Subject: Bench tank for 100 mm agarose gels

We supply teaching and small research labs. We want our own horizontal gel electrophoresis tank, sold with casting tray, combs, safety lid and leads. We expect to sell 5,000 a year, in the middle of the market.

Gels are 100 x 100 mm, usually 5 mm thick and now and then 7 mm. Students cast them on the bench, so casting must be quick and must not leak. We run ten samples in a row and up to three rows at once. One row must take 50 microlitre samples, the other two 35. Well depth must adjust to the gel's thickness, and no well may break through underneath. Gels are photographed in the tray on a UV table.

Buffer costs money: 350 ml or less should cover a 5 mm gel by at least 3 mm. That fill must stay 10 mm below the lowest edge. Bands should run straight across the gel.

Our supplies have 4 mm safety sockets and give up to 300 V DC and 400 mA. A normal run is 90 V for up to an hour. Lifting the lid must cut the current within 20 mm, before a hand can get to the buffer. The lid must not work the wrong way round. With the lid off and the supply on, a standard test finger must stay 3 mm from live metal. The lid should take 10 to 35 N to press on or pull off. We want it strongly coloured, so a supervisor can see from across the room that it is on, yet students must be able to watch the dye.

Each set has 250 x 150 mm of bench, not counting leads and loose casting parts. It is carried full to the sink, so keep it under 1.2 kg ready to run. It is washed in mild detergent at up to 60 °C, never in alcohol.

## Design

**What the brief comes down to**

Three cases govern: 300 V DC beside salt water and fingers, a full tank carried by hand, and a gel cast by a beginner. Buffer volume and bench space then set the plan.

**Spending the buffer where it works**

1. *A platform between two wells.* The tray sits on a platform 27 mm above the tank's underside, with a well about 36 mm long at each end. The wells hold about 180 ml up to the platform. Covering a 5 mm gel by 3 mm puts the level 11 mm above it, which adds about 89 ml round tray and gel: 269 ml in all. A tray on legs would let another 84 x 106 x 24 mm fill, about 214 ml, and fail the 350 ml limit. Wells 50 mm long would add about 100 ml and fail too.

2. *Ledges at the ends.* Terminals and handles share two hollow ledges, which make the tank 208 mm long. Along the long sides they would make the lid about 169 mm wide, against 150 mm allowed. The platform is hollow underneath, because a solid one would add about 0.25 kg.

3. *Clear acrylic, 3 mm thick.* If one ledge takes the full 9 N at 20 mm from the wall, the bending stress is 180 / (114 x 3² / 6), about 1 MPa.

**Getting current in without a leak**

4. *Wires over the rim.* Terminals through the end walls are shorter, but each needs a seal under buffer. Instead a PC cassette lies on each ledge and hangs a plate into the well. Its 0.25 mm platinum wire runs level near the plate's foot, 152 mm from the other wire. The riser is sleeved almost to the foot, so little but the level run is bare in the buffer.

5. *One hole in the top of each ledge.* A nylon M3 screw comes up through a coaming 2.5 mm high into a brass insert under the thumb post. It is nylon because fingers can reach its head. Two bosses in blind pockets locate the cassette.

6. *A buried joint.* The wire is soldered in a groove of the terminal pin's collar and buried in epoxy 1.8 mm deep. The pin's stem ends in a closed boss.

**A lid that is the switch**

7. *Leads live in the lid.* If they plugged into the tank, an open tank could stay live. Here the tank carries pins and the lid carries sockets. A pin's tip is 12 mm inside its contact, so a level lift of 12 mm parts them completely. The skirt reaches 16.5 mm below the rim and still covers the 4 mm deep finger notches at that point.

8. *Both pins at the rear.* A reversed lid lands on the pins, which hold that side 19 mm too high, and makes no contact.

9. *Slim pins, floating contacts.* Two rigid 4 mm plugs would have to match two rigid sockets across 184 mm. The pin is 3 mm in a 4 mm bore, and only a sprung lantern touches. Each contact hangs in a soft boot and can move at least 0.8 mm each way.

10. *Friction instead of a latch.* A lantern leaf is 1.2 x 0.3 mm over 11.7 mm, pressed in 0.15 mm. As a beam fixed at both ends it gives 192 x 128,000 x 0.0027 / 11.7³ x 0.15, about 6.2 N. Twelve leaves give 75 N. At a starting friction of 0.15, plus 1.4 N of lid, removal takes 12.6 N; dry, at 0.3, it takes 24 N. Pressing on, the leaves' slope of 0.085 adds to the friction: about 14 N at a sliding friction of 0.12, or 28 N dry. Thumbs push on the fixed posts while fingers lift the skirt at openings in the ledges.

11. *Tinted lid, clear pane.* A clear lid would not show from across a room. A purple one with a cemented clear pane does both jobs.

**Casting a gel that stays in the tray**

12. *Push-on dams.* Tape is slow and leaks when badly applied. Each silicone dam has a U groove 2.5 mm wide, which grips the tray's 3 mm floor and walls on both faces. Each dam covers 5 mm of the tray's bed, which is therefore 110 mm long; a bed of 100 mm would leave a gel of only 90 mm.

13. *Combs in two pieces.* A plain bar drops into the tray's slots, and a blade slides on it under two thumb screws. At its lower stop the teeth end 1 mm above the tray's floor; the blade rises 2.5 mm. In a 5 mm gel a tooth 7.4 mm wide makes a well 4 mm deep. That is 59 microlitres with the 2 mm blade and 44 with the 1.5 mm ones.

**How each piece is made at 5,000 a year**

- Tank, lid, pane, tray: injection-moulded acrylic with drafted walls. The tray uses a grade without UV absorber. Unscrewing cores form the lid's threads.
- Cassettes: one PC mould run in two colours. Two pin seats let one shape serve either end. The wire's eyes lie across the draw and are drilled.
- Comb blades: PC, moulded flat. Comb bars: ABS, moulded, then drilled and tapped M4.
- Dams: pressed silicone, parted at the grooved face so that no flash lies on the sealing flanks.
- Pins and contacts: turned brass, gold on nickel.
- Socket holders: moulded PP. TPE boots are moulded over holder, contact and crimped lead.
- Bought: lanterns, platinum wire, PTFE sleeving, sheathed 4 mm plugs, cable, inserts, screws, washers and feet.

**Order of assembly**

1. Solder the wire to the pin. Sink insert and pin into the cassette, and spring the lantern on.
2. Sleeve and thread the wire, tie its far end, and pour the epoxy.
3. Stick on the feet, lower the cassettes into the tank and screw them from below.
4. Screw blades to bars; put in the tray, then the combs.
5. Cement the pane, and screw the sockets with their leads into the lid.
6. Press the lid on; test continuity and insulation. Pack the dams alongside.

**Check against the brief**

- Gel 100 x 100 mm: met. The tray's bed is 110 x 100 mm, and the dams take 5 mm at each end. Nearly 19 mm stays free between the tray and each electrode plate.
- Quick casting without leaks: to be tested.
- Three rows of ten, 50 and 35 microlitres: met, 59 and 44 in a 5 mm gel.
- Well depth for 5 to 7 mm gels: met, 2.5 mm of setting, with at least 1 mm of gel below.
- UV photographs in the tray: to be tested with the chosen grade.
- 350 ml for 3 mm of cover: met, about 270 ml.
- 10 mm below the lowest edge: met, about 11 mm below the finger notches at 350 ml. The moulded mark for the highest level lies 10 mm below them; 6 mm higher, it would let the tank be filled to within 4 mm.
- Straight bands: to be tested.
- 4 mm safety sockets at 300 V and 400 mA: the bought plugs are rated 600 V and 10 A; the whole set's insulation is to be tested. Missed as to heat at that limit, until the cut-out described below is found.
- Normal run, 90 V for up to an hour: not shown; the buffer's warming has to be worked out from the current it draws.
- Current off within 20 mm: met for a level lift, 12 mm. Missed for a lid prised up at the front edge: turning about the rear rims of the pin seats it rests on, 8.5 mm behind the pins, it lifts the contacts only 20 x 8.5 / 113, about 1.5 mm. One pin must move to the front, nearer the middle than the other so that a reversed lid still lands on both; places and depth have to be worked out, for a raised corner too. A lid prised up at one end is to be tested.
- Reversed lid dead: met, its sockets then lie 84 mm from the pins.
- Test finger 3 mm from live metal: met. The contact lies 6.8 mm behind the socket's mouth and the fingertip enters 2.8 mm, which leaves 4 mm.
- Lid force 10 to 35 N: 12.6 to 28 N worked out; to be tested, since friction decides it.
- Coloured lid, visible dye: met, the lid is purple, and its clear opening, 98 mm wide and at least 106 mm long, shows all ten lanes, which span 92 mm.
- Bench space: met, 221 x 126 mm of the 250 x 150 mm allowed.
- Mass under 1.2 kg: met, about 0.9 kg by calculation.
- Washing at 60 °C: to be tested. Alcohol crazes acrylic.
- Middle price: not costed; pieces, moulds, platinum and labour must be priced before release.

Weak spots I accept, all but the last:

- The posts help for only 3.5 mm of lift. A little grip remains to 3.9 mm, an estimated 0.5 N, or 3 N dry.
- The comb bars have only 3 mm of plastic thread.
- The tank is meant for 300 V but cannot run long at the supply's limit: 120 W would heat 300 ml by nearly 6 °C a minute. This stays open until the tank has a thermal cut-out in series with one wire, to stop the run before the buffer can scald; its place and a type that breaks 300 V DC have to be found.

The model that follows still has both pins at the rear and no cut-out; either holds up its release.

design.py (build123d, millimetres) builds the pieces and their assembly, and ends with product, the parts list, where each made piece names the folder of its shop programs.

FILE: design.py
"""Horizontal agarose gel electrophoresis tank, midi: tank, two electrode cassettes, tray, two casting dams, three combs and a safety lid."""
import math

from build123d import *


WALL, DRAFT, RIB_DRAFT = 3, 1, 0.5

# Tank; length and width at the rim
TANK_L, TANK_W, TANK_H, TANK_R = 165, 114, 58, 1.5
ARCH_L, ARCH_H = 79, 24
LEDGE_L, LEDGE_H, LEDGE_R = 208, 16.5, 3
FOOT_X, FOOT_Y, FOOT_D, FOOT_H, FOOT_SEAT = 65, 43, 10, 3, 1
PIP_W, PIP_H = 2.8, 3.5  # on each long rim, keys the tray
NOTCH_X, NOTCH_L, NOTCH_H = 18, 26, 4  # in the long rims, let fingers under the tray's lips
REACH_Y, REACH_W, REACH_H = 40, 25, 12  # in the ledges' end walls, let fingers under the lid's skirt in line with the pins
FILL_X, FILL_Z, FILL_L, FILL_DEEP, FILL_RUN = -51, 44, 21, 0.15, 20  # 10 below the finger notches
POST_X, PIN_Y = 92, 42
POCKET_PLAY, POCKET_WALL = 0.2, 2  # blind pockets take the cassette's two bosses and locate its pin
SCREW_HOLE, COAMING_H = 3.8, 2.5  # a coaming keeps spilt buffer out of the ledge's only hole

# Electrode cassette
FLANGE_IN, FLANGE_T = 17.5, 2.5
PLATE_W, PLATE_H = 106, 46
EAR_W, EAR_H, EYE_D = 5.5, 5, 1.2
POST_A, POST_B, POST_H, POST_WALL = 8.5, 17.5, 8.5, 2
SEAT_D, SEAT_BORE, SEAT_H = 17, 13, 2
BOSS_D, BOSS_H, INSERT_D, INSERT_L, WASHER_T = 8, 5, 4, 4, 0.5
WIRE_D, TUBE_D, GROOVE_W, GROOVE_H, FEED_X = 0.25, 0.8, 1, 1.1, -4.5
POTTING_H = 1.8
EYE_Y, EYE_Z = PLATE_W / 2 - 3.2, EAR_H / 2 - PLATE_H

# Terminal pin and socket contact: 4 mm plug and socket. The pin is slim, so that only its lantern's crest touches the bore
PIN_D, PIN_L, TIP_R = 3, 19, 1.2
WAIST_D, WAIST_AT, WAIST_L = 2.7, 4.5, 14
COLLAR_D, COLLAR_H = 6, 2
STEM_D, STEM_L, STEM_LEAD, STEM_TIGHT = 4, 5.5, 0.4, 0.02  # sunk in ultrasonically: the plastic flows into the knurl
SOLDER_D, SOLDER_AT, SOLDER_W = 5, 0.5, 0.5
LANTERN_D, LANTERN_L, LANTERN_T, LANTERN_SEAM, LEAVES, LEAF_W = 4.3, 13.7, 0.3, 0.1, 6, 1.2
CONTACT_D, CONTACT_L, BORE_D, BORE_L, LEAD_IN = 5.2, 26, 4, 19, 0.4
KEY_D, KEY_AT, KEY_L = 4.2, 22, 2
CRIMP_D, CRIMP_L, CRIMP_BORE = 3.2, 6, 1.5
HOOK_R = (SOLDER_D + WIRE_D) / 2

# Lid and pane; length and width at the top
LID_L, LID_W, LID_H, LID_R = 220, 125, 24, 2.5
LID_BOSS_H, POST_PLAY = 3, 0.7
PANE_WAIST, PANE_W, PANE_SWEEP, PANE_R, PANE_T = 115, 107, 67, 13, 2
PANE_LAP, REBATE, PANE_PLAY = 4.5, 1.5, 0.3  # cemented on the lap

# Lid socket and leads: a rigid holder up to the grip, and a soft boot from which the contact hangs
THREAD_D, THREAD_PITCH, THREAD_L = 12, 1.5, 5.8
MOUTH_D, CONTACT_AT = 7.2, 1  # the contact floats 0.9 each way, and lies 4 from a fingertip in the mouth
BOOT_FROM, RIVET_D, RIVET_AT = 16, 1.8, 17  # the boot plugs the holder's top and keys through two holes
SOCKET_FLANGE_D, SOCKET_FLANGE_H, SOCKET_H = 17, 3, 69
ROOT_D, NECK_D, GRIP_D, SHOULDER_D, TAIL_D = 11.2, 9, 10, 9.4, 5.2
GRIP_FROM, GRIP_TO, GRIP_FLATS = 19, 40, 9.1
RING_FROM, RING_PITCH, RINGS = 54, 2.2, 6
CABLE_D = 3.2

# Supply plug: 4 mm plug with a sprung sleeve
PLUG_PIN_L, PLUG_TIP_L, PLUG_COLLAR_D, SLEEVE_D, SLEEVE_TRAVEL = 19, 2, 14, 5.6, 17
PLUG_L, PLUG_CRIMP, PLUG_BORE_L = 45, 34, 24
COIL_R = 38

# Gel tray
GEL, TRAY_L, TRAY_H, TRAY_LIP, LIP_W = 100, 110, 35, 2.2, 117  # a dam covers 5 at each end of the tray's length
SLOTS, SLOT_PITCH, SLOT_W, SLOT_H = 5, 19.5, 3.2, 16

# Casting dams: they close the tray's ends below its lips and the combs' knobs, and are off during a run
DAM_L, DAM_H, DAM_T, DAM_FOOT = 116, 25, 9, 5
DAM_GROOVE, DAM_SQUEEZE = 5, 0.5  # the groove is a sixth narrower than the tray's wall

# Combs
CARRIER_L, CARRIER_T, CARRIER_H = 106, 3, 14.5
SCREW_Y, SCREW_D, SCREW_L, SCREW_PITCH, KNOB_D, KNOB_H = 22.5, 4, 6, 0.7, 8, 5.5
BLADE_L, BLADE_H, BLADE_TOP, BLUE_T, RED_T = 99, 29, 6.75, 2, 1.5
TEETH, TOOTH_PITCH, TOOTH_W, TOOTH_H = 10, 9.4, 7.4, 9.5
BLADE_UP = 2.5  # setting range from the lower stop, at which 1 mm of gel is left under the teeth

LID_LIFT, TRAY_LIFT, COMB_LIFT = 60, 35, 20  # off the pins, over the rim, out of the slots: each is then carried off

# Heights above the bench
BASE_Z = FOOT_H - FOOT_SEAT
RIM_Z = BASE_Z + TANK_H
TRAY_Z = BASE_Z + ARCH_H + WALL
SCREW_Z = TRAY_Z + TRAY_H - SLOT_H + CARRIER_H / 2
PIN_Z = RIM_Z + FLANGE_T
LID_Z = PIN_Z + SEAT_H + WALL
SOCKET_Z = LID_Z + LID_BOSS_H

UP = (Align.CENTER, Align.CENTER, Align.MIN)
DOWN = (Align.CENTER, Align.CENTER, Align.MAX)
FOOTED = (Align.CENTER, Align.MIN)


def lean(height, angle=DRAFT):
    return height * math.tan(math.radians(angle))


def downward(z):
    """A sketch plane at z from which extrusions run down."""
    return Plane((0, 0, z), x_dir=(1, 0, 0), z_dir=(0, 0, -1))


def turned(*points):
    """A round piece about z, from its half section in (radius, z)."""
    with BuildPart() as piece:
        with BuildSketch(Plane.XZ):
            with BuildLine():
                Polyline(*points, close=True)
            make_face()
        revolve(axis=Axis.Z)
    return piece.part


def tub(inset):
    """Two wells with the platform between them: the tank's outside, or a room inset from it."""
    with BuildPart() as body:
        with BuildSketch(downward(TANK_H)):
            Rectangle(TANK_L - 2 * inset, TANK_W - 2 * inset)
        extrude(amount=TANK_H - inset, taper=DRAFT)
        with BuildSketch(Plane.XZ):
            Trapezoid(ARCH_L + 2 * inset, ARCH_H + inset, 90 - DRAFT, align=FOOTED)
        extrude(amount=TANK_W, both=True, mode=Mode.SUBTRACT)
        fillet(body.edges().filter_by_position(Axis.Z, -1, TANK_H - 1), TANK_R)
    return body.part


def make_tank():
    with BuildPart() as tank:
        # End ledges, hollow from below, are the handles
        with BuildSketch(downward(TANK_H)):
            RectangleRounded(LEDGE_L, TANK_W, LEDGE_R)
        extrude(amount=LEDGE_H, taper=DRAFT)
        with BuildSketch(Plane.XY.offset(TANK_H - LEDGE_H)):
            RectangleRounded(LEDGE_L - 2 * WALL, TANK_W - 2 * WALL, TANK_R)
        extrude(amount=LEDGE_H - WALL, taper=DRAFT, mode=Mode.SUBTRACT)
        add(tub(0))
        add(tub(WALL), mode=Mode.SUBTRACT)
        with BuildSketch(Plane.YZ.offset(LEDGE_L / 2)):
            with Locations((REACH_Y, TANK_H - LEDGE_H)):
                Trapezoid(REACH_W, REACH_H, 80, align=FOOTED)
            fillet(vertices().group_by(Axis.Y)[-1], LEDGE_R)
        mirror(extrude(amount=-WALL - 1, mode=Mode.SUBTRACT), Plane.YZ, mode=Mode.SUBTRACT)
        # Pockets and screw holes for the cassettes
        with BuildSketch(downward(TANK_H)):
            with GridLocations(2 * POST_X, 2 * PIN_Y, 2, 2):
                Circle(BOSS_D / 2 + POCKET_PLAY + POCKET_WALL)
        extrude(amount=BOSS_H + POCKET_PLAY + POCKET_WALL, taper=DRAFT)
        with BuildSketch(downward(TANK_H)):
            with GridLocations(2 * POST_X, 2 * PIN_Y, 2, 2):
                Circle(BOSS_D / 2 + POCKET_PLAY)
        extrude(amount=BOSS_H + POCKET_PLAY, taper=DRAFT, mode=Mode.SUBTRACT)
        with Locations((0, 0, TANK_H)), GridLocations(2 * POST_X, 0, 2, 1):
            Cone(BOSS_D / 2 + lean(COAMING_H), BOSS_D / 2, COAMING_H, align=UP)
            Cylinder(SCREW_HOLE / 2, 2 * WALL, mode=Mode.SUBTRACT)
        # Finger notches and pips in the long rims
        with BuildSketch(Plane.XZ):
            with Locations((0, TANK_H)), GridLocations(2 * NOTCH_X, 0, 2, 1):
                Trapezoid(NOTCH_L, NOTCH_H, 55, rotation=180, align=FOOTED)
            fillet(vertices().group_by(Axis.Y)[0], LEDGE_R)
        extrude(amount=TANK_W, both=True, mode=Mode.SUBTRACT)
        with BuildSketch(Plane.XY.offset(TANK_H)):
            with GridLocations(0, TANK_W - WALL, 1, 2):
                Rectangle(PIP_W, WALL - 0.6)
        extrude(amount=PIP_H, taper=3)
        fillet(tank.edges().filter_by(Axis.Y).group_by(Axis.Z)[-1], 1)
        with GridLocations(2 * FOOT_X, 2 * FOOT_Y, 2, 2):
            Cylinder(FOOT_D / 2 + 0.25, FOOT_SEAT, align=UP, mode=Mode.SUBTRACT)
        # Highest fill level: a step, whose lower flank runs out down the wall so that it draws from the mould
        with BuildSketch(Plane.YZ.offset(FILL_X)):
            marks = ((FILL_Z, -1), (FILL_Z, FILL_DEEP), (FILL_Z - FILL_RUN, 0), (FILL_Z - FILL_RUN, -1))
            Polygon(*[(lean(TANK_H - z) - TANK_W / 2 + deep, z) for z, deep in marks], align=None)
        extrude(amount=FILL_L / 2, both=True, mode=Mode.SUBTRACT)
    return tank.part


def oval(inset, bottom, top):
    """The thumb post's drafted oval, or a room inset from it."""
    with BuildPart() as body:
        for z in (bottom, top):
            with BuildSketch(Plane.XY.offset(z)):
                Ellipse(POST_B - inset - lean(z), POST_A - inset - lean(z), rotation=90)
        loft(ruled=True)
    return body.part


def make_cassette(eyes=True):
    """Origin under the flange at the screw; the plate hangs on the -x side. Two seats let it serve either end."""
    top, out = FLANGE_T + POST_H, LEDGE_L / 2 - POST_X
    with BuildPart() as cassette:
        with BuildSketch(downward(FLANGE_T)):
            with Locations(((out - FLANGE_IN) / 2, 0)):
                RectangleRounded(out + FLANGE_IN, TANK_W, LEDGE_R)
        extrude(amount=FLANGE_T, taper=RIB_DRAFT)
        with BuildSketch(downward(FLANGE_T)):
            with Locations((WALL / 2 - FLANGE_IN, 0)):
                Rectangle(WALL, PLATE_W)
        extrude(amount=FLANGE_T + PLATE_H, taper=RIB_DRAFT)
        # The wire runs in this recess, between two ears
        with BuildSketch(Plane.YZ):
            with Locations((0, -PLATE_H)):
                Trapezoid(PLATE_W - 2 * EAR_W, EAR_H, 85, align=FOOTED)
        extrude(amount=-FLANGE_IN, mode=Mode.SUBTRACT)
        add(oval(0, FLANGE_T, top))
        fillet(cassette.edges().group_by(Axis.Z)[-1], 1)
        add(oval(POST_WALL, 0, top - POST_WALL), mode=Mode.SUBTRACT)
        with Locations((0, 0, COAMING_H)):
            Cone(BOSS_D / 2, BOSS_D / 2 + lean(POST_H), POST_H - 1, align=UP)
            Cone(INSERT_D / 2, INSERT_D / 2 - lean(INSERT_L), top - POST_WALL - COAMING_H, align=UP, mode=Mode.SUBTRACT)
        with BuildSketch(Plane.XY.offset(FLANGE_T)):
            with GridLocations(0, 2 * PIN_Y, 1, 2):
                Circle(SEAT_D / 2)
        extrude(amount=SEAT_H, taper=DRAFT)
        with GridLocations(0, 2 * PIN_Y, 1, 2):
            # Under each seat a closed boss takes the pin's stem
            Cone(BOSS_D / 2 - lean(BOSS_H), BOSS_D / 2, BOSS_H, align=DOWN)
            with Locations((0, 0, FLANGE_T)):
                Cone(SEAT_BORE / 2, SEAT_BORE / 2 + lean(SEAT_H), SEAT_H, align=UP, mode=Mode.SUBTRACT)
                Cylinder((STEM_D - STEM_TIGHT) / 2, STEM_L + 0.5, align=DOWN, mode=Mode.SUBTRACT)
            # A groove leads the sleeved wire over the tank's rim, and a hole up into the seat
            with Locations((FEED_X, HOOK_R)):
                Box(FLANGE_IN - WALL + FEED_X, GROOVE_W, GROOVE_H, align=(Align.MAX, Align.CENTER, Align.MIN), mode=Mode.SUBTRACT)
                Cylinder(EYE_D / 2, FLANGE_T, align=UP, mode=Mode.SUBTRACT)
        if eyes:
            with BuildSketch(Plane.YZ):
                with Locations((EYE_Y, EYE_Z), (-EYE_Y, EYE_Z)):
                    Circle(EYE_D / 2)
            extrude(amount=-FLANGE_IN, mode=Mode.SUBTRACT)
    return cassette.part


def riser(side):
    """The sleeved way from the potting over the rim and down behind the plate; side is the seat that has the pin."""
    y, back = side * PIN_Y + HOOK_R, WALL - FLANGE_IN + TUBE_D / 2 + 0.05
    over, foot = GROOVE_H - TUBE_D / 2 - 0.05, back - lean(-EYE_Z, RIB_DRAFT)
    corner, eye = Vector(back, y, over), Vector(foot, side * EYE_Y, EYE_Z)
    return [Vector(FEED_X, y, FLANGE_T + 0.4), Vector(FEED_X, y, over), corner, eye + (corner - eye).normalized() * 1.5], eye


def make_wire(side):
    """Soldered round the pin's collar, down the riser, through one eye, across the well, through the other and round its ear."""
    (start, *bends, _), eye = riser(side)
    z, front, middle = FLANGE_T + SOLDER_AT + SOLDER_W / 2, -FLANGE_IN + 0.25, WALL / 2 - FLANGE_IN
    half = [eye, Vector(front, eye.Y, EYE_Z), Vector(front, eye.Y - side * 3.3, EYE_Z), Vector(middle, eye.Y - side * 6, EYE_Z)]
    other = [Vector(p.X, -p.Y, p.Z) for p in reversed(half)]
    under = -PLATE_H - WIRE_D / 2
    loop = [(eye.X, -eye.Y, under), (front, -eye.Y, under), (front, -eye.Y, EYE_Z - 2 * WIRE_D)]  # its end is twisted round itself
    with BuildPart() as wire:
        with BuildLine() as path:
            hook = ThreePointArc((-HOOK_R, side * PIN_Y, z), (HOOK_R, side * PIN_Y, z), (0, start.Y, z))
            Polyline(hook @ 1, (start.X, start.Y, z), *bends, *half, *other, *loop)
        with BuildSketch(Plane(hook @ 0, z_dir=hook % 0)):
            Circle(WIRE_D / 2)
        sweep(path=path.wire(), transition=Transition.RIGHT)
    return wire.part


def make_wire_sleeve(side):
    with BuildPart() as sleeve:
        with BuildLine():
            path = Polyline(*riser(side)[0])
        with BuildSketch(Plane(path @ 0, z_dir=path % 0)):
            Circle(TUBE_D / 2)
            Circle(WIRE_D / 2 + 0.025, mode=Mode.SUBTRACT)
        sweep(path=path.wire(), transition=Transition.RIGHT)
    return sleeve.part


def make_potting():
    """Resin poured in the seat: it seals the soldered joint and the sleeve's end. Origin under the pin's collar."""
    with BuildPart() as potting:
        Cone(SEAT_BORE / 2, SEAT_BORE / 2 + lean(POTTING_H), POTTING_H, align=UP)
        Cylinder(COLLAR_D / 2, POTTING_H, align=UP, mode=Mode.SUBTRACT)
        with Locations((0, -PIN_Y, -FLANGE_T)):
            add([make_wire_sleeve(1), make_wire(1)], mode=Mode.SUBTRACT)
    return potting.part


def make_terminal_pin():
    """Core of a 4 mm plug on a knurled stem; origin under the collar, whose groove takes the wire."""
    with BuildPart() as pin:
        Cylinder(COLLAR_D / 2, COLLAR_H, align=UP)
        Cylinder(PIN_D / 2, COLLAR_H + PIN_L, align=UP)
        fillet(pin.edges().sort_by(Axis.Z)[-1], TIP_R)
        Cylinder(STEM_D / 2, STEM_L, align=DOWN)
        chamfer(pin.edges().sort_by(Axis.Z)[0], STEM_LEAD)
        for d, z, length in ((WAIST_D, WAIST_AT, WAIST_L), (SOLDER_D, SOLDER_AT, SOLDER_W)):
            with BuildSketch(Plane.XY.offset(z)):
                Circle(COLLAR_D)
                Circle(d / 2, mode=Mode.SUBTRACT)
            extrude(amount=length, mode=Mode.SUBTRACT)
    return pin.part


def make_lantern():
    """Six spring leaves between two rings, rolled from strip with an open seam; drawn free, its crest larger than the socket's bore."""
    h, end, crest = LANTERN_L / 2, WAIST_D / 2, LANTERN_D / 2 - LANTERN_T
    inside = [(end, -h), (end, 1 - h), (crest, 0), (end, h - 1), (end, h)]
    with BuildPart() as lantern:
        add(turned(*[(r + LANTERN_T, z) for r, z in inside], *reversed(inside)))
        with BuildSketch():
            Circle(LANTERN_D)
            with PolarLocations(0, LEAVES // 2, angular_range=180):
                Rectangle(3 * LANTERN_D, LEAF_W, mode=Mode.SUBTRACT)
        extrude(amount=h - 1, both=True, mode=Mode.SUBTRACT)
        with Locations((0, end)):
            Box(LANTERN_SEAM, 1, WAIST_L, mode=Mode.SUBTRACT)
    return lantern.part


def pane_outline(inset):
    with BuildSketch() as outline:
        Rectangle(PANE_WAIST + PANE_SWEEP, PANE_W - 2 * inset)
        with GridLocations(PANE_WAIST + 2 * PANE_SWEEP, 0, 2, 1):
            Circle(PANE_SWEEP + inset, mode=Mode.SUBTRACT)
        fillet([v for v in outline.vertices() if abs(v.Y) > 1], PANE_R - inset)
    return outline.sketch


def make_lid():
    """Origin in the middle of the top face."""
    flare = 2 * lean(LID_H)
    with BuildPart() as lid:
        with BuildSketch(Plane.XY.offset(-LID_H)):
            RectangleRounded(LID_L + flare, LID_W + flare, LID_R)
        extrude(amount=LID_H, taper=DRAFT)
        fillet(lid.edges().group_by(Axis.Z)[-1], WALL / 2)
        with BuildSketch(Plane.XY.offset(-LID_H)):
            RectangleRounded(LID_L + flare - 2 * WALL, LID_W + flare - 2 * WALL, WALL / 2)
        extrude(amount=LID_H - WALL, taper=DRAFT, mode=Mode.SUBTRACT)
        fillet(lid.edges().filter_by_position(Axis.Z, -WALL - 0.1, -WALL + 0.1), WALL / 4)
        with BuildSketch():
            add(pane_outline(-PANE_PLAY))
        extrude(amount=-REBATE, mode=Mode.SUBTRACT)
        with BuildSketch():
            add(pane_outline(PANE_LAP))
            with GridLocations(2 * POST_X, 0, 2, 1):
                Ellipse(POST_B + POST_PLAY, POST_A + POST_PLAY, rotation=90)
        extrude(amount=-WALL, mode=Mode.SUBTRACT)
        with Locations((POST_X, PIN_Y), (-POST_X, PIN_Y)):
            Cone(SEAT_D / 2, SEAT_D / 2 - lean(LID_BOSS_H), LID_BOSS_H, align=UP)
            Cylinder(THREAD_D / 2, 2 * WALL, mode=Mode.SUBTRACT)
    return lid.part


def make_pane():
    with BuildPart() as pane:
        with BuildSketch(downward(PANE_T)):
            add(pane_outline(0))
        extrude(amount=PANE_T, taper=DRAFT)
    return pane.part


def make_socket_contact():
    """4 mm socket with a crimp barrel; origin at the mouth."""
    with BuildPart() as contact:
        Cylinder(CONTACT_D / 2, CONTACT_L, align=UP)
        Cylinder(CRIMP_D / 2, CONTACT_L + CRIMP_L, align=UP)
        with BuildSketch(Plane.XY.offset(KEY_AT)):
            Circle(CONTACT_D / 2)
            Circle(KEY_D / 2, mode=Mode.SUBTRACT)
        extrude(amount=KEY_L, mode=Mode.SUBTRACT)
        with Locations(downward(0)):
            CounterSinkHole(BORE_D / 2, BORE_D / 2 + LEAD_IN, BORE_L, 90)
        with Locations((0, 0, CONTACT_L + CRIMP_L)):
            Hole(CRIMP_BORE / 2, CRIMP_L)
    return contact.part


def socket_bore(top):
    """The holder's drafted bore from its mouth up to a height."""
    mouth = MOUTH_D / 2
    return turned((0, -THREAD_L), (mouth + 0.5, -THREAD_L), (mouth, 0.5 - THREAD_L), (mouth - lean(top + THREAD_L - 0.5, RIB_DRAFT), top), (0, top))


def socket_stalk():
    """The holder's outside: threaded spigot, flange and neck. Origin under the flange, which seats on the lid's boss."""
    flange, neck = SOCKET_FLANGE_D / 2, NECK_D / 2
    with BuildPart() as stalk:
        with BuildSketch(Plane.XZ):
            with BuildLine():
                Polyline((ROOT_D / 2, SOCKET_FLANGE_H), (flange - 0.8, SOCKET_FLANGE_H - 0.1), (flange, SOCKET_FLANGE_H - 0.9), (flange, 0.04), (THREAD_D / 2, 0),
                         (THREAD_D / 2, 0.8 - THREAD_L), (THREAD_D / 2 - 0.8, -THREAD_L), (0, -THREAD_L), (0, GRIP_FROM), (neck, GRIP_FROM))
                ThreePointArc((neck, GRIP_FROM), (neck + 0.15, (GRIP_FROM + SOCKET_FLANGE_H) / 2), (ROOT_D / 2, SOCKET_FLANGE_H))
            make_face()
        revolve(axis=Axis.Z)
    return stalk.part


def socket_rivet():
    return Pos(Z=RIVET_AT) * Rot(Y=90) * Cylinder(RIVET_D / 2, ROOT_D)


def make_socket_holder():
    with BuildPart() as holder:
        add(socket_stalk())
        add([socket_bore(GRIP_FROM), socket_rivet()], mode=Mode.SUBTRACT)
    return holder.part


def make_socket_boot():
    """Soft grip and strain relief, moulded over holder, contact and lead; origin as the holder's."""
    neck = NECK_D / 2
    with BuildPart() as boot:
        add([socket_bore(GRIP_FROM), socket_rivet() & socket_stalk()])
        split(bisect_by=Plane.XY.offset(BOOT_FROM))
        with BuildSketch(Plane.XZ):
            Polygon((0, GRIP_FROM), (neck - 0.2, GRIP_FROM), (neck, GRIP_FROM + 0.3), (GRIP_D / 2, GRIP_FROM + 5), (GRIP_D / 2, GRIP_TO), (SHOULDER_D / 2, GRIP_TO + 1),
                    (TAIL_D / 2, SOCKET_H), (0, SOCKET_H), align=None)
            # Ring grooves let the tail bend with the lead
            slope = (SHOULDER_D - TAIL_D) / 2 / (SOCKET_H - GRIP_TO - 1)
            heights = [RING_FROM + i * RING_PITCH for i in range(RINGS)]
            with Locations(*[(TAIL_D / 2 + slope * (SOCKET_H - z), z) for z in heights]):
                Trapezoid(1.4, 0.9, 65, rotation=90, mode=Mode.SUBTRACT)
        revolve(axis=Axis.Z)
        # Four finger flats
        with Locations((0, 0, (GRIP_FROM + GRIP_TO) / 2)), PolarLocations(GRIP_FLATS / 2 + 1, 4, start_angle=45):
            Box(2, GRIP_D, GRIP_TO - GRIP_FROM + 2, mode=Mode.SUBTRACT)
        Cylinder(CABLE_D / 2, SOCKET_H, align=UP, mode=Mode.SUBTRACT)
        add(Pos(Z=CONTACT_AT) * make_socket_contact(), mode=Mode.SUBTRACT)
        Cylinder(BORE_D / 2, CONTACT_AT + BORE_L, align=UP, mode=Mode.SUBTRACT)
    return boot.part


def make_plug_body():
    """Origin at the nose; the pin points along -z."""
    collar = PLUG_COLLAR_D / 2
    with BuildPart() as body:
        with BuildSketch(Plane.XZ):
            with BuildLine():
                Polyline((SLEEVE_D / 2 + 0.1, 0), (4, 0), (4.6, 0.6), (4.6, 16), (collar - 0.6, 16), (collar, 16.6), (collar, 18), (5.4, 19.5), (5.4, 32), (4.8, 33),
                         (2.8, PLUG_L), (CABLE_D / 2, PLUG_L), (CABLE_D / 2, PLUG_CRIMP), (1.5, PLUG_CRIMP), (1.5, PLUG_BORE_L), (SLEEVE_D / 2 + 0.1, PLUG_BORE_L), close=True)
            make_face()
            # Grip rings, and rings in the strain relief
            with Locations(*[(5.5, 23 + 3 * i) for i in range(3)], *[(4.3 - 0.4 * i, 36 + 2.4 * i) for i in range(3)]):
                Rectangle(0.6, 0.6, rotation=45, mode=Mode.SUBTRACT)
        revolve(axis=Axis.Z)
    return body.part


def make_plug_pin():
    return turned((0, PLUG_TIP_L - PLUG_PIN_L), (2, PLUG_TIP_L - PLUG_PIN_L), (2, PLUG_BORE_L), (1.5, PLUG_BORE_L), (1.5, PLUG_CRIMP), (0, PLUG_CRIMP))


def make_plug_tip():
    with BuildPart() as tip:
        with Locations((0, 0, -PLUG_PIN_L)):
            Cylinder(2, PLUG_TIP_L, align=UP)
        chamfer(tip.edges().sort_by(Axis.Z)[0], 0.8)
    return tip.part


def make_plug_sleeve():
    return turned((2.1, 1 - PLUG_PIN_L), (SLEEVE_D / 2, 1 - PLUG_PIN_L), (SLEEVE_D / 2, PLUG_BORE_L - SLEEVE_TRAVEL), (2.1, PLUG_BORE_L - SLEEVE_TRAVEL))


def tray_outside(bottom=0):
    """The tray before its channel is cut: drafted walls, and lips that reach out past the tank's rim."""
    with BuildPart() as body:
        with BuildSketch(downward(TRAY_H)):
            Rectangle(TRAY_L + 2 * lean(TRAY_H), GEL + 2 * WALL + 2 * lean(TRAY_H))
        extrude(amount=TRAY_H - bottom, taper=DRAFT)
        with BuildSketch(downward(TRAY_H)):
            Rectangle(TRAY_L + 2 * lean(TRAY_H), LIP_W)
        extrude(amount=TRAY_LIP, taper=DRAFT)
    return body.part


def trough(width, floor, radius):
    """A drafted U, open upward, from its width at the floor."""
    with BuildSketch() as section:
        with Locations((0, floor + TRAY_H)):
            Trapezoid(width + 2 * lean(TRAY_H), TRAY_H, 90 - DRAFT, rotation=180, align=FOOTED)
        fillet(section.vertices().group_by(Axis.Y)[0], radius)
    return section.sketch


def make_tray():
    with BuildPart() as tray:
        add(tray_outside())
        with BuildSketch(Plane.YZ):
            add(trough(GEL, WALL, 0.5))
        extrude(amount=GEL, both=True, mode=Mode.SUBTRACT)
        fillet(tray.edges().filter_by(Axis.X).group_by(Axis.Z)[0], 1)
        # Comb slots; the middle one also takes the pip on the tank's rim
        with BuildSketch(Plane.XZ):
            with Locations((0, TRAY_H)), GridLocations(SLOT_PITCH, 0, SLOTS, 1):
                Trapezoid(SLOT_W + 2 * lean(SLOT_H, RIB_DRAFT), SLOT_H, 90 - RIB_DRAFT, rotation=180, align=FOOTED)
                Rectangle(3.6, 3.6, rotation=45)
        extrude(amount=TANK_W, both=True, mode=Mode.SUBTRACT)
    return tray.part


def make_dam():
    """Lies on its back, origin on the lower edge; the U groove takes the tray's end, whose floor and walls it grips from both sides."""
    grip = DAM_SQUEEZE / 2
    with BuildPart() as dam:
        with BuildSketch(downward(DAM_T)):
            RectangleRounded(DAM_L, DAM_H, 1.5, align=(Align.CENTER, Align.MAX))
        extrude(amount=DAM_T, taper=DRAFT)
        fillet(dam.edges().group_by(Axis.Z)[0], 1)
        with BuildSketch(Plane.XY.offset(DAM_T)):
            add(trough(GEL + 2 * (WALL - grip), DAM_FOOT + grip, 1 - grip))
            add(trough(GEL + 2 * grip, DAM_FOOT + WALL - grip, 0.5 + grip), mode=Mode.SUBTRACT)
        extrude(amount=-DAM_GROOVE, mode=Mode.SUBTRACT)
        chamfer(dam.edges(Select.NEW).group_by(Axis.Z)[-1], 0.6)
    return dam.part


def make_comb_carrier(hole=SCREW_D):
    """Lies flat, the face that takes the blade on z = 0; y is up in use. A locked screw's 125 N shears the bar's thread at 5 MPa."""
    with BuildPart() as carrier:
        with BuildSketch(downward(0)):
            RectangleRounded(CARRIER_L, CARRIER_H, 0.8)
        extrude(amount=CARRIER_T, taper=RIB_DRAFT)
        with GridLocations(2 * SCREW_Y, 0, 2, 1):
            Hole(hole / 2)
    return carrier.part


def make_comb_blade(thickness):
    """Lies flat, origin between the screws, on which the upper ends of its slots hang."""
    with BuildPart() as blade:
        with BuildSketch(Plane.XY.offset(thickness)):
            with Locations((0, BLADE_TOP)):
                RectangleRounded(BLADE_L, BLADE_H - TOOTH_H, 0.8, align=(Align.CENTER, Align.MAX))
            with Locations((0, BLADE_TOP - BLADE_H)), GridLocations(TOOTH_PITCH, 0, TEETH, 1):
                RectangleRounded(TOOTH_W, TOOTH_H + 1, 0.3, align=FOOTED)
            with Locations((0, -BLADE_UP / 2)), GridLocations(2 * SCREW_Y, 0, 2, 1):
                SlotOverall(SCREW_D + BLADE_UP, SCREW_D + 0.4, rotation=90, mode=Mode.SUBTRACT)
        extrude(amount=-thickness)
        draft(blade.faces().filter_by(lambda face: abs(face.normal_at().Z) < 0.1), Plane.XY.offset(thickness), -DRAFT)
    return blade.part


def make_blue_blade():
    return make_comb_blade(BLUE_T)


def make_red_blade():
    return make_comb_blade(RED_T)


def make_thumb_screw():
    with BuildPart() as screw:
        Cylinder(KNOB_D / 2, KNOB_H, align=UP)
        chamfer(screw.edges().sort_by(Axis.Z)[-1], 0.7)
        with PolarLocations(KNOB_D / 2, 18):
            Box(0.3, 0.3, KNOB_H, rotation=(0, 0, 45), align=UP, mode=Mode.SUBTRACT)
        Cylinder(SCREW_D / 2, SCREW_L, align=DOWN)
    return screw.part


def make_cassette_screw():
    with BuildPart() as screw:
        Cylinder(2.8, 2.4, align=UP)
        fillet(screw.edges().sort_by(Axis.Z)[-1], 1.2)
        Cylinder(1.5, 10, align=DOWN)
        with Locations((0, 0, 2.4)), PolarLocations(0, 2, angular_range=180):
            Box(3, 0.7, 1.5, align=DOWN, mode=Mode.SUBTRACT)
    return screw.part


def make_washer():
    return turned((1.6, 0), (3.5, 0), (3.5, WASHER_T), (1.6, WASHER_T))


def make_insert():
    return turned((1.5, 0), (INSERT_D / 2, 0), (INSERT_D / 2, -INSERT_L), (1.5, -INSERT_L))


def make_foot():
    return turned((0, 0), (FOOT_D / 2, 0), (FOOT_D / 2 - 0.8, -FOOT_H), (0, -FOOT_H))


def coil(x, y, start, quarters):
    points = []
    for i in range(quarters + 1):
        a, r = math.radians(start - 90 * i), COIL_R - CABLE_D * i / 4
        points.append(["frame", [x + r * math.cos(a), y + r * math.sin(a), CABLE_D / 2], [math.sin(a), -math.cos(a), 0]])
    return points

if __name__ == "__main__":
    ends = [Pos(POST_X, 0, RIM_Z), Pos(-POST_X, 0, RIM_Z) * Rot(Z=180)]  # red, black
    sockets = [Pos(x, PIN_Y, SOCKET_Z) for x in (POST_X, -POST_X)]
    comb_x, comb_t = [-SLOT_PITCH, 0, SLOT_PITCH], [BLUE_T, RED_T, RED_T]
    combs = [Plane((x + CARRIER_T / 2, 0, SCREW_Z), x_dir=(0, 1, 0), z_dir=(1, 0, 0)).location for x in comb_x]
    knobs = [comb * Pos(y, 0, t) for comb, t in zip(combs, comb_t) for y in (-SCREW_Y, SCREW_Y)]
    seats = [end * Pos(0, side * PIN_Y, FLANGE_T) for end, side in zip(ends, (1, -1))]
    plugs = [Plane((115, 40, 6), z_dir=(15, -5, 1)), Plane((-129, 33, 6), z_dir=(0, 16, 1))]
    dams = [Pos(x, y, 0) * Rot(Z=95) * Rot(X=90) for x, y in ((-108, 39), (-119, 52))]
    cassette, carrier, red_blade, thumb_screw = make_cassette(), make_comb_carrier(), make_red_blade(), make_thumb_screw()
    pin, lantern, potting, contact = make_terminal_pin(), make_lantern(), make_potting(), make_socket_contact()
    holder, boot, plug, plug_tip, dam = make_socket_holder(), make_socket_boot(), make_plug_body(), make_plug_tip(), make_dam()
    assembly = Compound(children=[
        Pos(Z=BASE_Z) * make_tank(),  # Tank-1
        *[Pos(Z=FOOT_H) * at * make_foot() for at in GridLocations(2 * FOOT_X, 2 * FOOT_Y, 2, 2)],  # Foot
        ends[0] * cassette,  # Red cassette-1
        ends[1] * cassette,  # Black cassette-1
        *[end * Pos(Z=COAMING_H) * Rot(X=180) * make_insert() for end in ends],  # Insert
        *[end * Pos(Z=-WALL - WASHER_T) * make_washer() for end in ends],  # Nylon washer
        *[end * Pos(Z=-WALL - WASHER_T) * Rot(X=180) * make_cassette_screw() for end in ends],  # Cassette screw
        *[seat * pin for seat in seats],  # Terminal pin
        *[seat * Pos(Z=WAIST_AT + WAIST_L / 2) * lantern for seat in seats],  # Lantern spring
        *[seat * potting for seat in seats],  # Potting
        ends[0] * make_wire(1),  # Anode wire-1
        ends[1] * make_wire(-1),  # Cathode wire-1
        ends[0] * make_wire_sleeve(1),  # Anode sleeve-1
        ends[1] * make_wire_sleeve(-1),  # Cathode sleeve-1
        Pos(Z=TRAY_Z) * make_tray(),  # Gel tray-1
        *[at * dam for at in dams],  # Casting dam
        *[comb * carrier for comb in combs],  # Comb carrier
        combs[0] * make_blue_blade(),  # Blue blade-1
        *[comb * red_blade for comb in combs[1:]],  # Red blade
        *[knob * thumb_screw for knob in knobs],  # Thumb screw
        Pos(Z=LID_Z) * make_lid(),  # Lid-1
        Pos(Z=LID_Z - REBATE) * make_pane(),  # Pane-1
        sockets[0] * holder,  # Red socket-1
        sockets[1] * holder,  # Black socket-1
        sockets[0] * boot,  # Red boot-1
        sockets[1] * boot,  # Black boot-1
        *[at * Pos(Z=CONTACT_AT) * contact for at in sockets],  # Socket contact
        plugs[0].location * plug,  # Red plug-1
        plugs[1].location * plug,  # Black plug-1
        plugs[0].location * plug_tip,  # Red plug tip-1
        plugs[1].location * plug_tip,  # Black plug tip-1
        *[at.location * make_plug_pin() for at in plugs],  # Plug pin
        *[at.location * make_plug_sleeve() for at in plugs],  # Plug sleeve
    ])

    RED, BLACK, WHITE = "#e01c28 plastic", "#1c1c1e plastic", "#f2f0ec plastic"
    PLUG = "4 mm plug with retracting sleeve, 600 V, 10 A"
    WIRE = {"bought": "platinum electrode wire 0.25 mm, 99.99%", "material": "platinum", "finish": "silver", "flexible": True}
    TUBE = {"bought": "PTFE sleeving 0.3 x 0.8", "material": "PTFE", "finish": WHITE, "grams": 0.05, "flexible": True}
    Z, X = [0, 0, 1], [1, 0, 0]
    blades = ["Blue blade-1", "Red blade-1", "Red blade-2"]
    # The lanterns' leaves press in the bores and hold the lid by friction; their crests leave the bores within the thumb posts' stroke
    contacts = [[f"Lantern spring-{n}", f"Socket contact-{n}"] for n in (1, 2)]
    crimp_z, tail_z = SOCKET_Z + CONTACT_AT + CONTACT_L + CRIMP_L, SOCKET_Z + SOCKET_H

    def into(plug):
        return [["frame", plug.origin + plug.z_dir * z, -plug.z_dir] for z in (PLUG_L, PLUG_CRIMP)]

    def electrode(n, colour, pole):
        return {"group": f"{colour} electrode", "steps": [
            {"put": [f"{colour} cassette-1"]},
            {"put": [f"Insert-{n}"], "from": [0, 0, -1], "travel": 55},
            {"put": [f"Terminal pin-{n}"], "from": Z, "travel": 20},
            {"put": [f"Lantern spring-{n}"], "in_place": "opened"},
            {"put": [f"{pole} wire-1"], "in_place": "threaded"},  # soldered to the pin beforehand
            {"put": [f"{pole} sleeve-1"], "in_place": "threaded"},  # slid on the wire beforehand and laid with it
            {"put": [f"Potting-{n}"], "in_place": "poured"}]}

    product = {
        "name": "Horizontal agarose gel electrophoresis tank, midi",
        "yearly": 5000,
        "pieces": {
            "Tank": {"folder": "tank", "material": "acrylic", "finish": "clear"},
            "Gel tray": {"folder": "tray", "material": "acrylic", "finish": "clear"},
            "Lid": {"folder": "lid", "material": "acrylic", "finish": "clear #5a22e0",
                    "threads": [{"male": False, "d": THREAD_D, "pitch": THREAD_PITCH, "from": [x, PIN_Y, -WALL], "to": [x, PIN_Y, LID_BOSS_H]} for x in (POST_X, -POST_X)]},
            "Pane": {"folder": "pane", "material": "acrylic", "finish": "clear"},
            **{f"{colour} cassette": {"folder": "cassette", "material": "PC", "finish": finish} for colour, finish in (("Red", RED), ("Black", BLACK))},
            **{f"{colour} socket": {"folder": "socket_holder", "material": "PP", "finish": finish,
                                    "threads": [{"male": True, "d": THREAD_D, "pitch": THREAD_PITCH, "from": [0, 0, -THREAD_L], "to": [0, 0, 0]}]}
               for colour, finish in (("Red", RED), ("Black", BLACK))},
            **{f"{colour} boot": {"folder": "socket_boot", "material": "TPE", "finish": finish} for colour, finish in (("Red", RED), ("Black", BLACK))},
            "Socket contact": {"folder": "socket_contact", "material": "brass C260", "finish": "gold"},
            "Terminal pin": {"folder": "terminal_pin", "material": "brass C360", "finish": "gold"},
            "Potting": {"folder": "potting", "material": "cast epoxy", "finish": "clear"},
            "Casting dam": {"folder": "dam", "material": "silicone", "finish": "#b8281e rubber"},
            "Comb carrier": {"folder": "comb_carrier", "material": "ABS", "finish": WHITE,
                             "threads": [{"male": False, "d": SCREW_D, "pitch": SCREW_PITCH, "from": [x, 0, 0], "to": [x, 0, -CARRIER_T]} for x in (SCREW_Y, -SCREW_Y)]},
            "Blue blade": {"folder": "blue_blade", "material": "PC", "finish": "#2f6fd8 plastic"},
            "Red blade": {"folder": "red_blade", "material": "PC", "finish": "#e02848 plastic"},
            "Thumb screw": {"bought": "nylon knurled thumb screw M4 x 6", "material": "PA6", "finish": WHITE, "grams": 0.4,
                            "threads": [{"male": True, "d": SCREW_D, "pitch": SCREW_PITCH, "from": [0, 0, 0], "to": [0, 0, -SCREW_L]}]},
            "Lantern spring": {"bought": "lantern contact spring for 4 mm plugs, gold plated", "material": "beryllium copper", "finish": "gold", "grams": 0.25, "flexible": True},
            "Anode wire": WIRE, "Cathode wire": WIRE, "Anode sleeve": TUBE, "Cathode sleeve": TUBE,
            "Insert": {"bought": "INSERT M3x4"},
            # Nylon, since fingers reach its head and spilt buffer could reach its shank
            "Cassette screw": {"bought": "ISO7045 M3x10", "material": "PA6", "finish": WHITE},
            "Nylon washer": {"bought": "NYLON M3"},
            "Foot": {"bought": "FOOT 10x3", "finish": "clear"},
            "Red plug": {"bought": PLUG, "material": "PP", "finish": RED, "grams": 3},
            "Black plug": {"bought": PLUG, "material": "PP", "finish": BLACK, "grams": 3},
            "Red plug tip": {"bought": PLUG, "material": "PP", "finish": RED, "grams": 0.02},
            "Black plug tip": {"bought": PLUG, "material": "PP", "finish": BLACK, "grams": 0.02},
            "Plug pin": {"bought": PLUG, "material": "brass, nickel-plated", "finish": "nickel", "grams": 5},
            "Plug sleeve": {"bought": PLUG, "material": "PC", "finish": "clear", "grams": 0.3},
        },
        "bodies": {
            "frame": ["Tank-1"],
            "lid": ["Lid-1", "Pane-1", "Red socket-1", "Black socket-1", "Red boot-1", "Black boot-1", "Socket contact-1", "Socket contact-2"],
            "tray": ["Gel tray-1"],
            **{f"comb {n}": [f"Comb carrier-{n}", blades[n - 1], f"Thumb screw-{2 * n - 1}", f"Thumb screw-{2 * n}"] for n in (1, 2)},
            "comb 3": ["Comb carrier-3"], "blade": ["Red blade-2"], "front screw": ["Thumb screw-5"], "rear screw": ["Thumb screw-6"],
            **{f"sleeve {n}": [f"Plug sleeve-{n}"] for n in (1, 2)},
        },
        "joins": [
            *[[f"Foot-{n}", "Tank-1", "glue"] for n in range(1, 5)],
            ["Pane-1", "Lid-1", "glue"],
            *[join for n, colour, pole in ((1, "Red", "Anode"), (2, "Black", "Cathode")) for join in (
                [f"{colour} boot-1", f"Socket contact-{n}", "overmould"], [f"{colour} boot-1", f"{colour} socket-1", "overmould"],
                [f"Terminal pin-{n}", f"{colour} cassette-1", "press"], [f"Potting-{n}", f"{colour} cassette-1", "glue"],
                [f"{pole} wire-1", f"Terminal pin-{n}", "solder"], [f"{pole} wire-1", f"{colour} cassette-1", "tie"])],
            *[[f"Lantern spring-{n}", f"Terminal pin-{n}", "snap"] for n in (1, 2)],
            ["Insert-1", "Red cassette-1", "press"], ["Insert-2", "Black cassette-1", "press"],  # knurled, and melted in hot
        ],
        "joints": [
            {"name": "lid", "type": "slide", "on": "frame", "moves": "lid", "at": [0, 0, LID_Z], "axis": Z, "range": [0, LID_LIFT], "loose": True,
             "holds_by": contacts[0]},  # both contacts hold it alike
            {"name": "tray", "type": "slide", "on": "frame", "moves": "tray", "at": [0, 0, TRAY_Z], "axis": Z, "range": [0, TRAY_LIFT], "loose": True, "after": {"lid": LID_LIFT}},
            *[{"name": f"comb {n}", "type": "slide", "on": "tray", "moves": f"comb {n}", "at": [x, 0, SCREW_Z], "axis": Z, "range": [0, COMB_LIFT], "loose": True,
               "after": {"lid": LID_LIFT}} for n, x in enumerate(comb_x, 1)],
            *[{"name": name, "type": "screw", "on": "comb 3", "moves": name, "at": knob.position, "axis": X, "pitch": SCREW_PITCH, "range": [0, 7 * 360], "comes_out": True,
               "after": {"lid": LID_LIFT, "comb 3": COMB_LIFT}} for name, knob in (("front screw", knobs[4]), ("rear screw", knobs[5]))],
            {"name": "blade", "type": "slide", "on": "comb 3", "moves": "blade", "at": combs[2].position, "axis": Z, "range": [0, BLADE_UP],
             "after": {"lid": LID_LIFT, "comb 3": COMB_LIFT, "front screw": 360, "rear screw": 360}, "holds_by": ["Thumb screw-5", "Red blade-2"]},
            *[{"name": f"sleeve {n}", "type": "slide", "on": "frame", "moves": f"sleeve {n}", "at": at.origin, "axis": at.z_dir, "range": [0, SLEEVE_TRAVEL], "holds_by": "hand"}
              for n, at in enumerate(plugs, 1)],
        ],
        "stops": [{"joint": "blade", "at": at, "between": ["Red blade-2", "Thumb screw-5"]} for at in (0, BLADE_UP)],
        "bends": contacts,
        "cables": [
            {"d": CABLE_D, "finish": RED, "through": [
                ["lid", [POST_X, PIN_Y, crimp_z], Z], ["lid", [POST_X, PIN_Y, tail_z], Z], ["lid", [104, 49, 147], [2, 1, 0]], ["lid", [132, 66, 112], [1, 0.5, -3]],
                ["frame", [148, 72, 74], [2, 0.7, -3]], ["frame", [189, 85, 28], [1, 0, -1]], *coil(170, 59, 0, 8), ["frame", [192, 36, 5], [-1, -0.8, 0.2]], *into(plugs[0])]},
            {"d": CABLE_D, "finish": BLACK, "through": [
                ["lid", [-POST_X, PIN_Y, crimp_z], Z], ["lid", [-POST_X, PIN_Y, tail_z], Z], ["lid", [-94, 54, 155], [-0.1, 1, 0]], ["lid", [-103, 74, 104], [-1, 1, -3]],
                ["frame", [-124, 99, 42], [-1, 1, -4]], *coil(-165, 96, -45, 10), ["frame", [-146, 118, 7], [1, -1, 0]], *into(plugs[1])]},
        ],
        "order": [
            {"put": ["Tank-1"]},
            {"put": [f"Foot-{n}" for n in range(1, 5)], "from": [0, 0, -1], "travel": 10},
            electrode(1, "Red", "Anode"), {"put": ["@Red electrode"], "from": Z, "travel": 60},
            electrode(2, "Black", "Cathode"), {"put": ["@Black electrode"], "from": Z, "travel": 60},
            {"put": ["Nylon washer-1", "Nylon washer-2"], "from": [0, 0, -1], "travel": 65},
            {"put": ["Cassette screw-1", "Cassette screw-2"], "from": [0, 0, -1], "travel": 65},
            {"put": ["Gel tray-1"], "from": Z, "travel": 65},
            *[step for n in (1, 2, 3) for step in (
                {"group": f"comb {n}", "steps": [{"put": [f"Comb carrier-{n}"]}, {"put": [blades[n - 1]], "from": X, "travel": 10},
                                                 {"put": [f"Thumb screw-{2 * n - 1}", f"Thumb screw-{2 * n}"], "from": X, "travel": 15}]},
                {"put": [f"@comb {n}"], "from": Z, "travel": 60})],
            {"group": "lid", "steps": [
                {"put": ["Lid-1"]}, {"put": ["Pane-1"], "from": Z, "travel": 10},
                # A boot isn't slid on: it is moulded round the holder, the contact and the crimped lead
                *[step for n, colour in ((1, "Red"), (2, "Black")) for step in (
                    {"group": f"{colour} lead", "steps": [{"put": [f"Socket contact-{n}"]}, {"put": [f"{colour} boot-1"], "from": Z, "travel": 40},
                                                          {"put": [f"{colour} socket-1"], "from": [0, 0, -1], "travel": 30}]},
                    {"put": [f"@{colour} lead"], "from": Z, "travel": 15})]]},
            {"put": ["@lid"], "from": Z, "travel": 50},
            {"put": ["Casting dam-1", "Casting dam-2"], "from": [-1, 0, 0], "travel": 60},
            # The plugs come already on their leads
            *[{"put": [f"{colour} plug-1", f"{colour} plug tip-1", f"Plug pin-{n}", f"Plug sleeve-{n}"], "from": [side, 0, 0], "travel": 60}
              for n, colour, side in ((1, "Red", 1), (2, "Black", -1))],
        ],
        "beside": ["Casting dam-1", "Casting dam-2"],
        "show": [{"move": {"lid": LID_LIFT}, "seconds": 1.5}, {"move": {f"comb {n}": COMB_LIFT for n in (1, 2, 3)}, "seconds": 1},
                 {"move": {f"comb {n}": 0 for n in (1, 2, 3)}, "seconds": 1}, {"move": {"lid": 0}, "seconds": 1.5},
                 {"move": {"sleeve 1": SLEEVE_TRAVEL}, "seconds": 0.5}, {"move": {"sleeve 1": 0}, "seconds": 0.5}],
        "fills": [{"in": "Tank-1", "of": "water", "litres": 0.3}],  # running buffer, a weak salt solution
        "spec": {
            # Insulated for the supply's highest DC voltage; a usual run is 90 V. The supply limits the current
            "volts": 300, "meets": ["water"], "range_c": [4, 60],
            "wetted": ["Tank-1", "Gel tray-1", "Red cassette-1", "Black cassette-1", *blades, "Anode wire-1", "Cathode wire-1", "Anode sleeve-1", "Cathode sleeve-1",
                       "Casting dam-1", "Casting dam-2", *[f"Comb carrier-{n}" for n in (1, 2, 3)], *[f"Thumb screw-{n}" for n in range(1, 7)]],
            "mates": [["Plug pin-1", "4 mm plug"], ["Terminal pin-1", "4 mm plug"], ["Socket contact-1", "4 mm socket"]],
            "acts": [
                {"act": "pull the lid off", "joint": "lid", "from": 0, "to": LID_LIFT, "grip": "Lid-1", "at": [LID_L / 2, PIN_Y, LID_Z - LID_H], "hold": "Red cassette-1",
                 "by": contacts, "curve": [[0, 0], [0.3, 12.5], [0.6, 10.5], [2.1, 10.5], [2.3, 3.5], [3.9, 1.5], [LID_LIFT, 1.5]], "source": "worked"},
                {"act": "push a dam on the tray", "mate": "rubber casting dam", "grip": "Gel tray-1", "at": [0, -GEL / 2 - WALL, TRAY_Z + TRAY_H / 3],
                 "by": ["squeezed rubber of the dam"], "curve": [[0, 0], [1, 15], [5, 30]], "source": "usual values"},
                {"act": "loosen a thumb screw", "joint": "front screw", "from": 0, "to": 360, "grip": "Thumb screw-5", "at": (knobs[4] * Pos(Z=KNOB_H / 2)).position,
                 "hold": "Comb carrier-3", "by": [["Thumb screw-5", "Red blade-2"]], "curve": [[0, 80], [30, 5], [360, 2]], "source": "usual values"},
                {"act": "set the blade's height", "joint": "blade", "from": BLADE_UP, "to": 0, "grip": "Red blade-2", "at": (combs[2] * Pos(0, BLADE_TOP, RED_T / 2)).position,
                 "hold": "Comb carrier-3", "by": [], "curve": [[BLADE_UP, -0.05], [0, -0.05]], "source": "worked"},
                {"act": "lock a thumb screw", "joint": "front screw", "from": 360, "to": 0, "grip": "Thumb screw-5", "at": (knobs[4] * Pos(Z=KNOB_H / 2)).position,
                 "hold": "Comb carrier-3", "by": [["Thumb screw-5", "Red blade-2"]], "curve": [[360, 2], [30, 5], [0, 100]], "source": "usual values"},
                {"act": "set a comb in its slots", "joint": "comb 1", "from": COMB_LIFT, "to": 0, "grip": "Comb carrier-1", "at": [-SLOT_PITCH, 0, SCREW_Z + 4],
                 "hold": "Gel tray-1", "by": [], "curve": [[COMB_LIFT, -0.11], [0, -0.11]], "source": "worked"},
                {"act": "draw a comb from the gel", "joint": "comb 1", "from": 0, "to": COMB_LIFT, "grip": "Comb carrier-1", "at": [-SLOT_PITCH, 0, SCREW_Z + 4],
                 "hold": "Gel tray-1", "by": ["suction"], "curve": [[0, 0.1], [0.5, 1.5], [4, 0.4], [5, 0.1], [COMB_LIFT, 0.1]], "source": "usual values"},
                {"act": "lower the tray in", "joint": "tray", "from": TRAY_LIFT, "to": 0, "grip": "Gel tray-1", "at": [SLOT_PITCH / 2, -LIP_W / 2, TRAY_Z + TRAY_H - 1],
                 "hold": "Tank-1", "by": [], "curve": [[TRAY_LIFT, -1], [0, -1]], "source": "worked"},
                {"act": "press the lid on", "joint": "lid", "from": LID_LIFT, "to": 0, "grip": "Lid-1", "at": [POST_X - 15, PIN_Y, LID_Z], "hold": "Tank-1",
                 "by": contacts, "curve": [[LID_LIFT, -1.5], [3.9, -1.5], [2.1, 14], [1.9, 7.5], [0, 7.5]], "source": "worked"},
                {"act": "plug into the supply", "mate": "4 mm socket", "grip": "Red plug-1", "at": plugs[0].origin + plugs[0].z_dir * 25,
                 "by": ["bought spring inside the plug", "bought contact"], "curve": [[0, 2], [5, 10], [SLEEVE_TRAVEL, 14]], "source": "usual values"},
                {"act": "lift the tray out", "joint": "tray", "from": 0, "to": TRAY_LIFT, "grip": "Gel tray-1", "at": [SLOT_PITCH / 2, -LIP_W / 2, TRAY_Z + TRAY_H - 1],
                 "hold": "Tank-1", "by": [], "curve": [[0, 1], [TRAY_LIFT, 1]], "source": "worked"},
                {"act": "lift", "mate": "bench", "grip": "Tank-1", "at": [LEDGE_L / 2, 0, RIM_Z - LEDGE_H], "by": [], "curve": [[0, 0], [1, 8], [50, 8]], "source": "worked"},
            ],
        },
    }
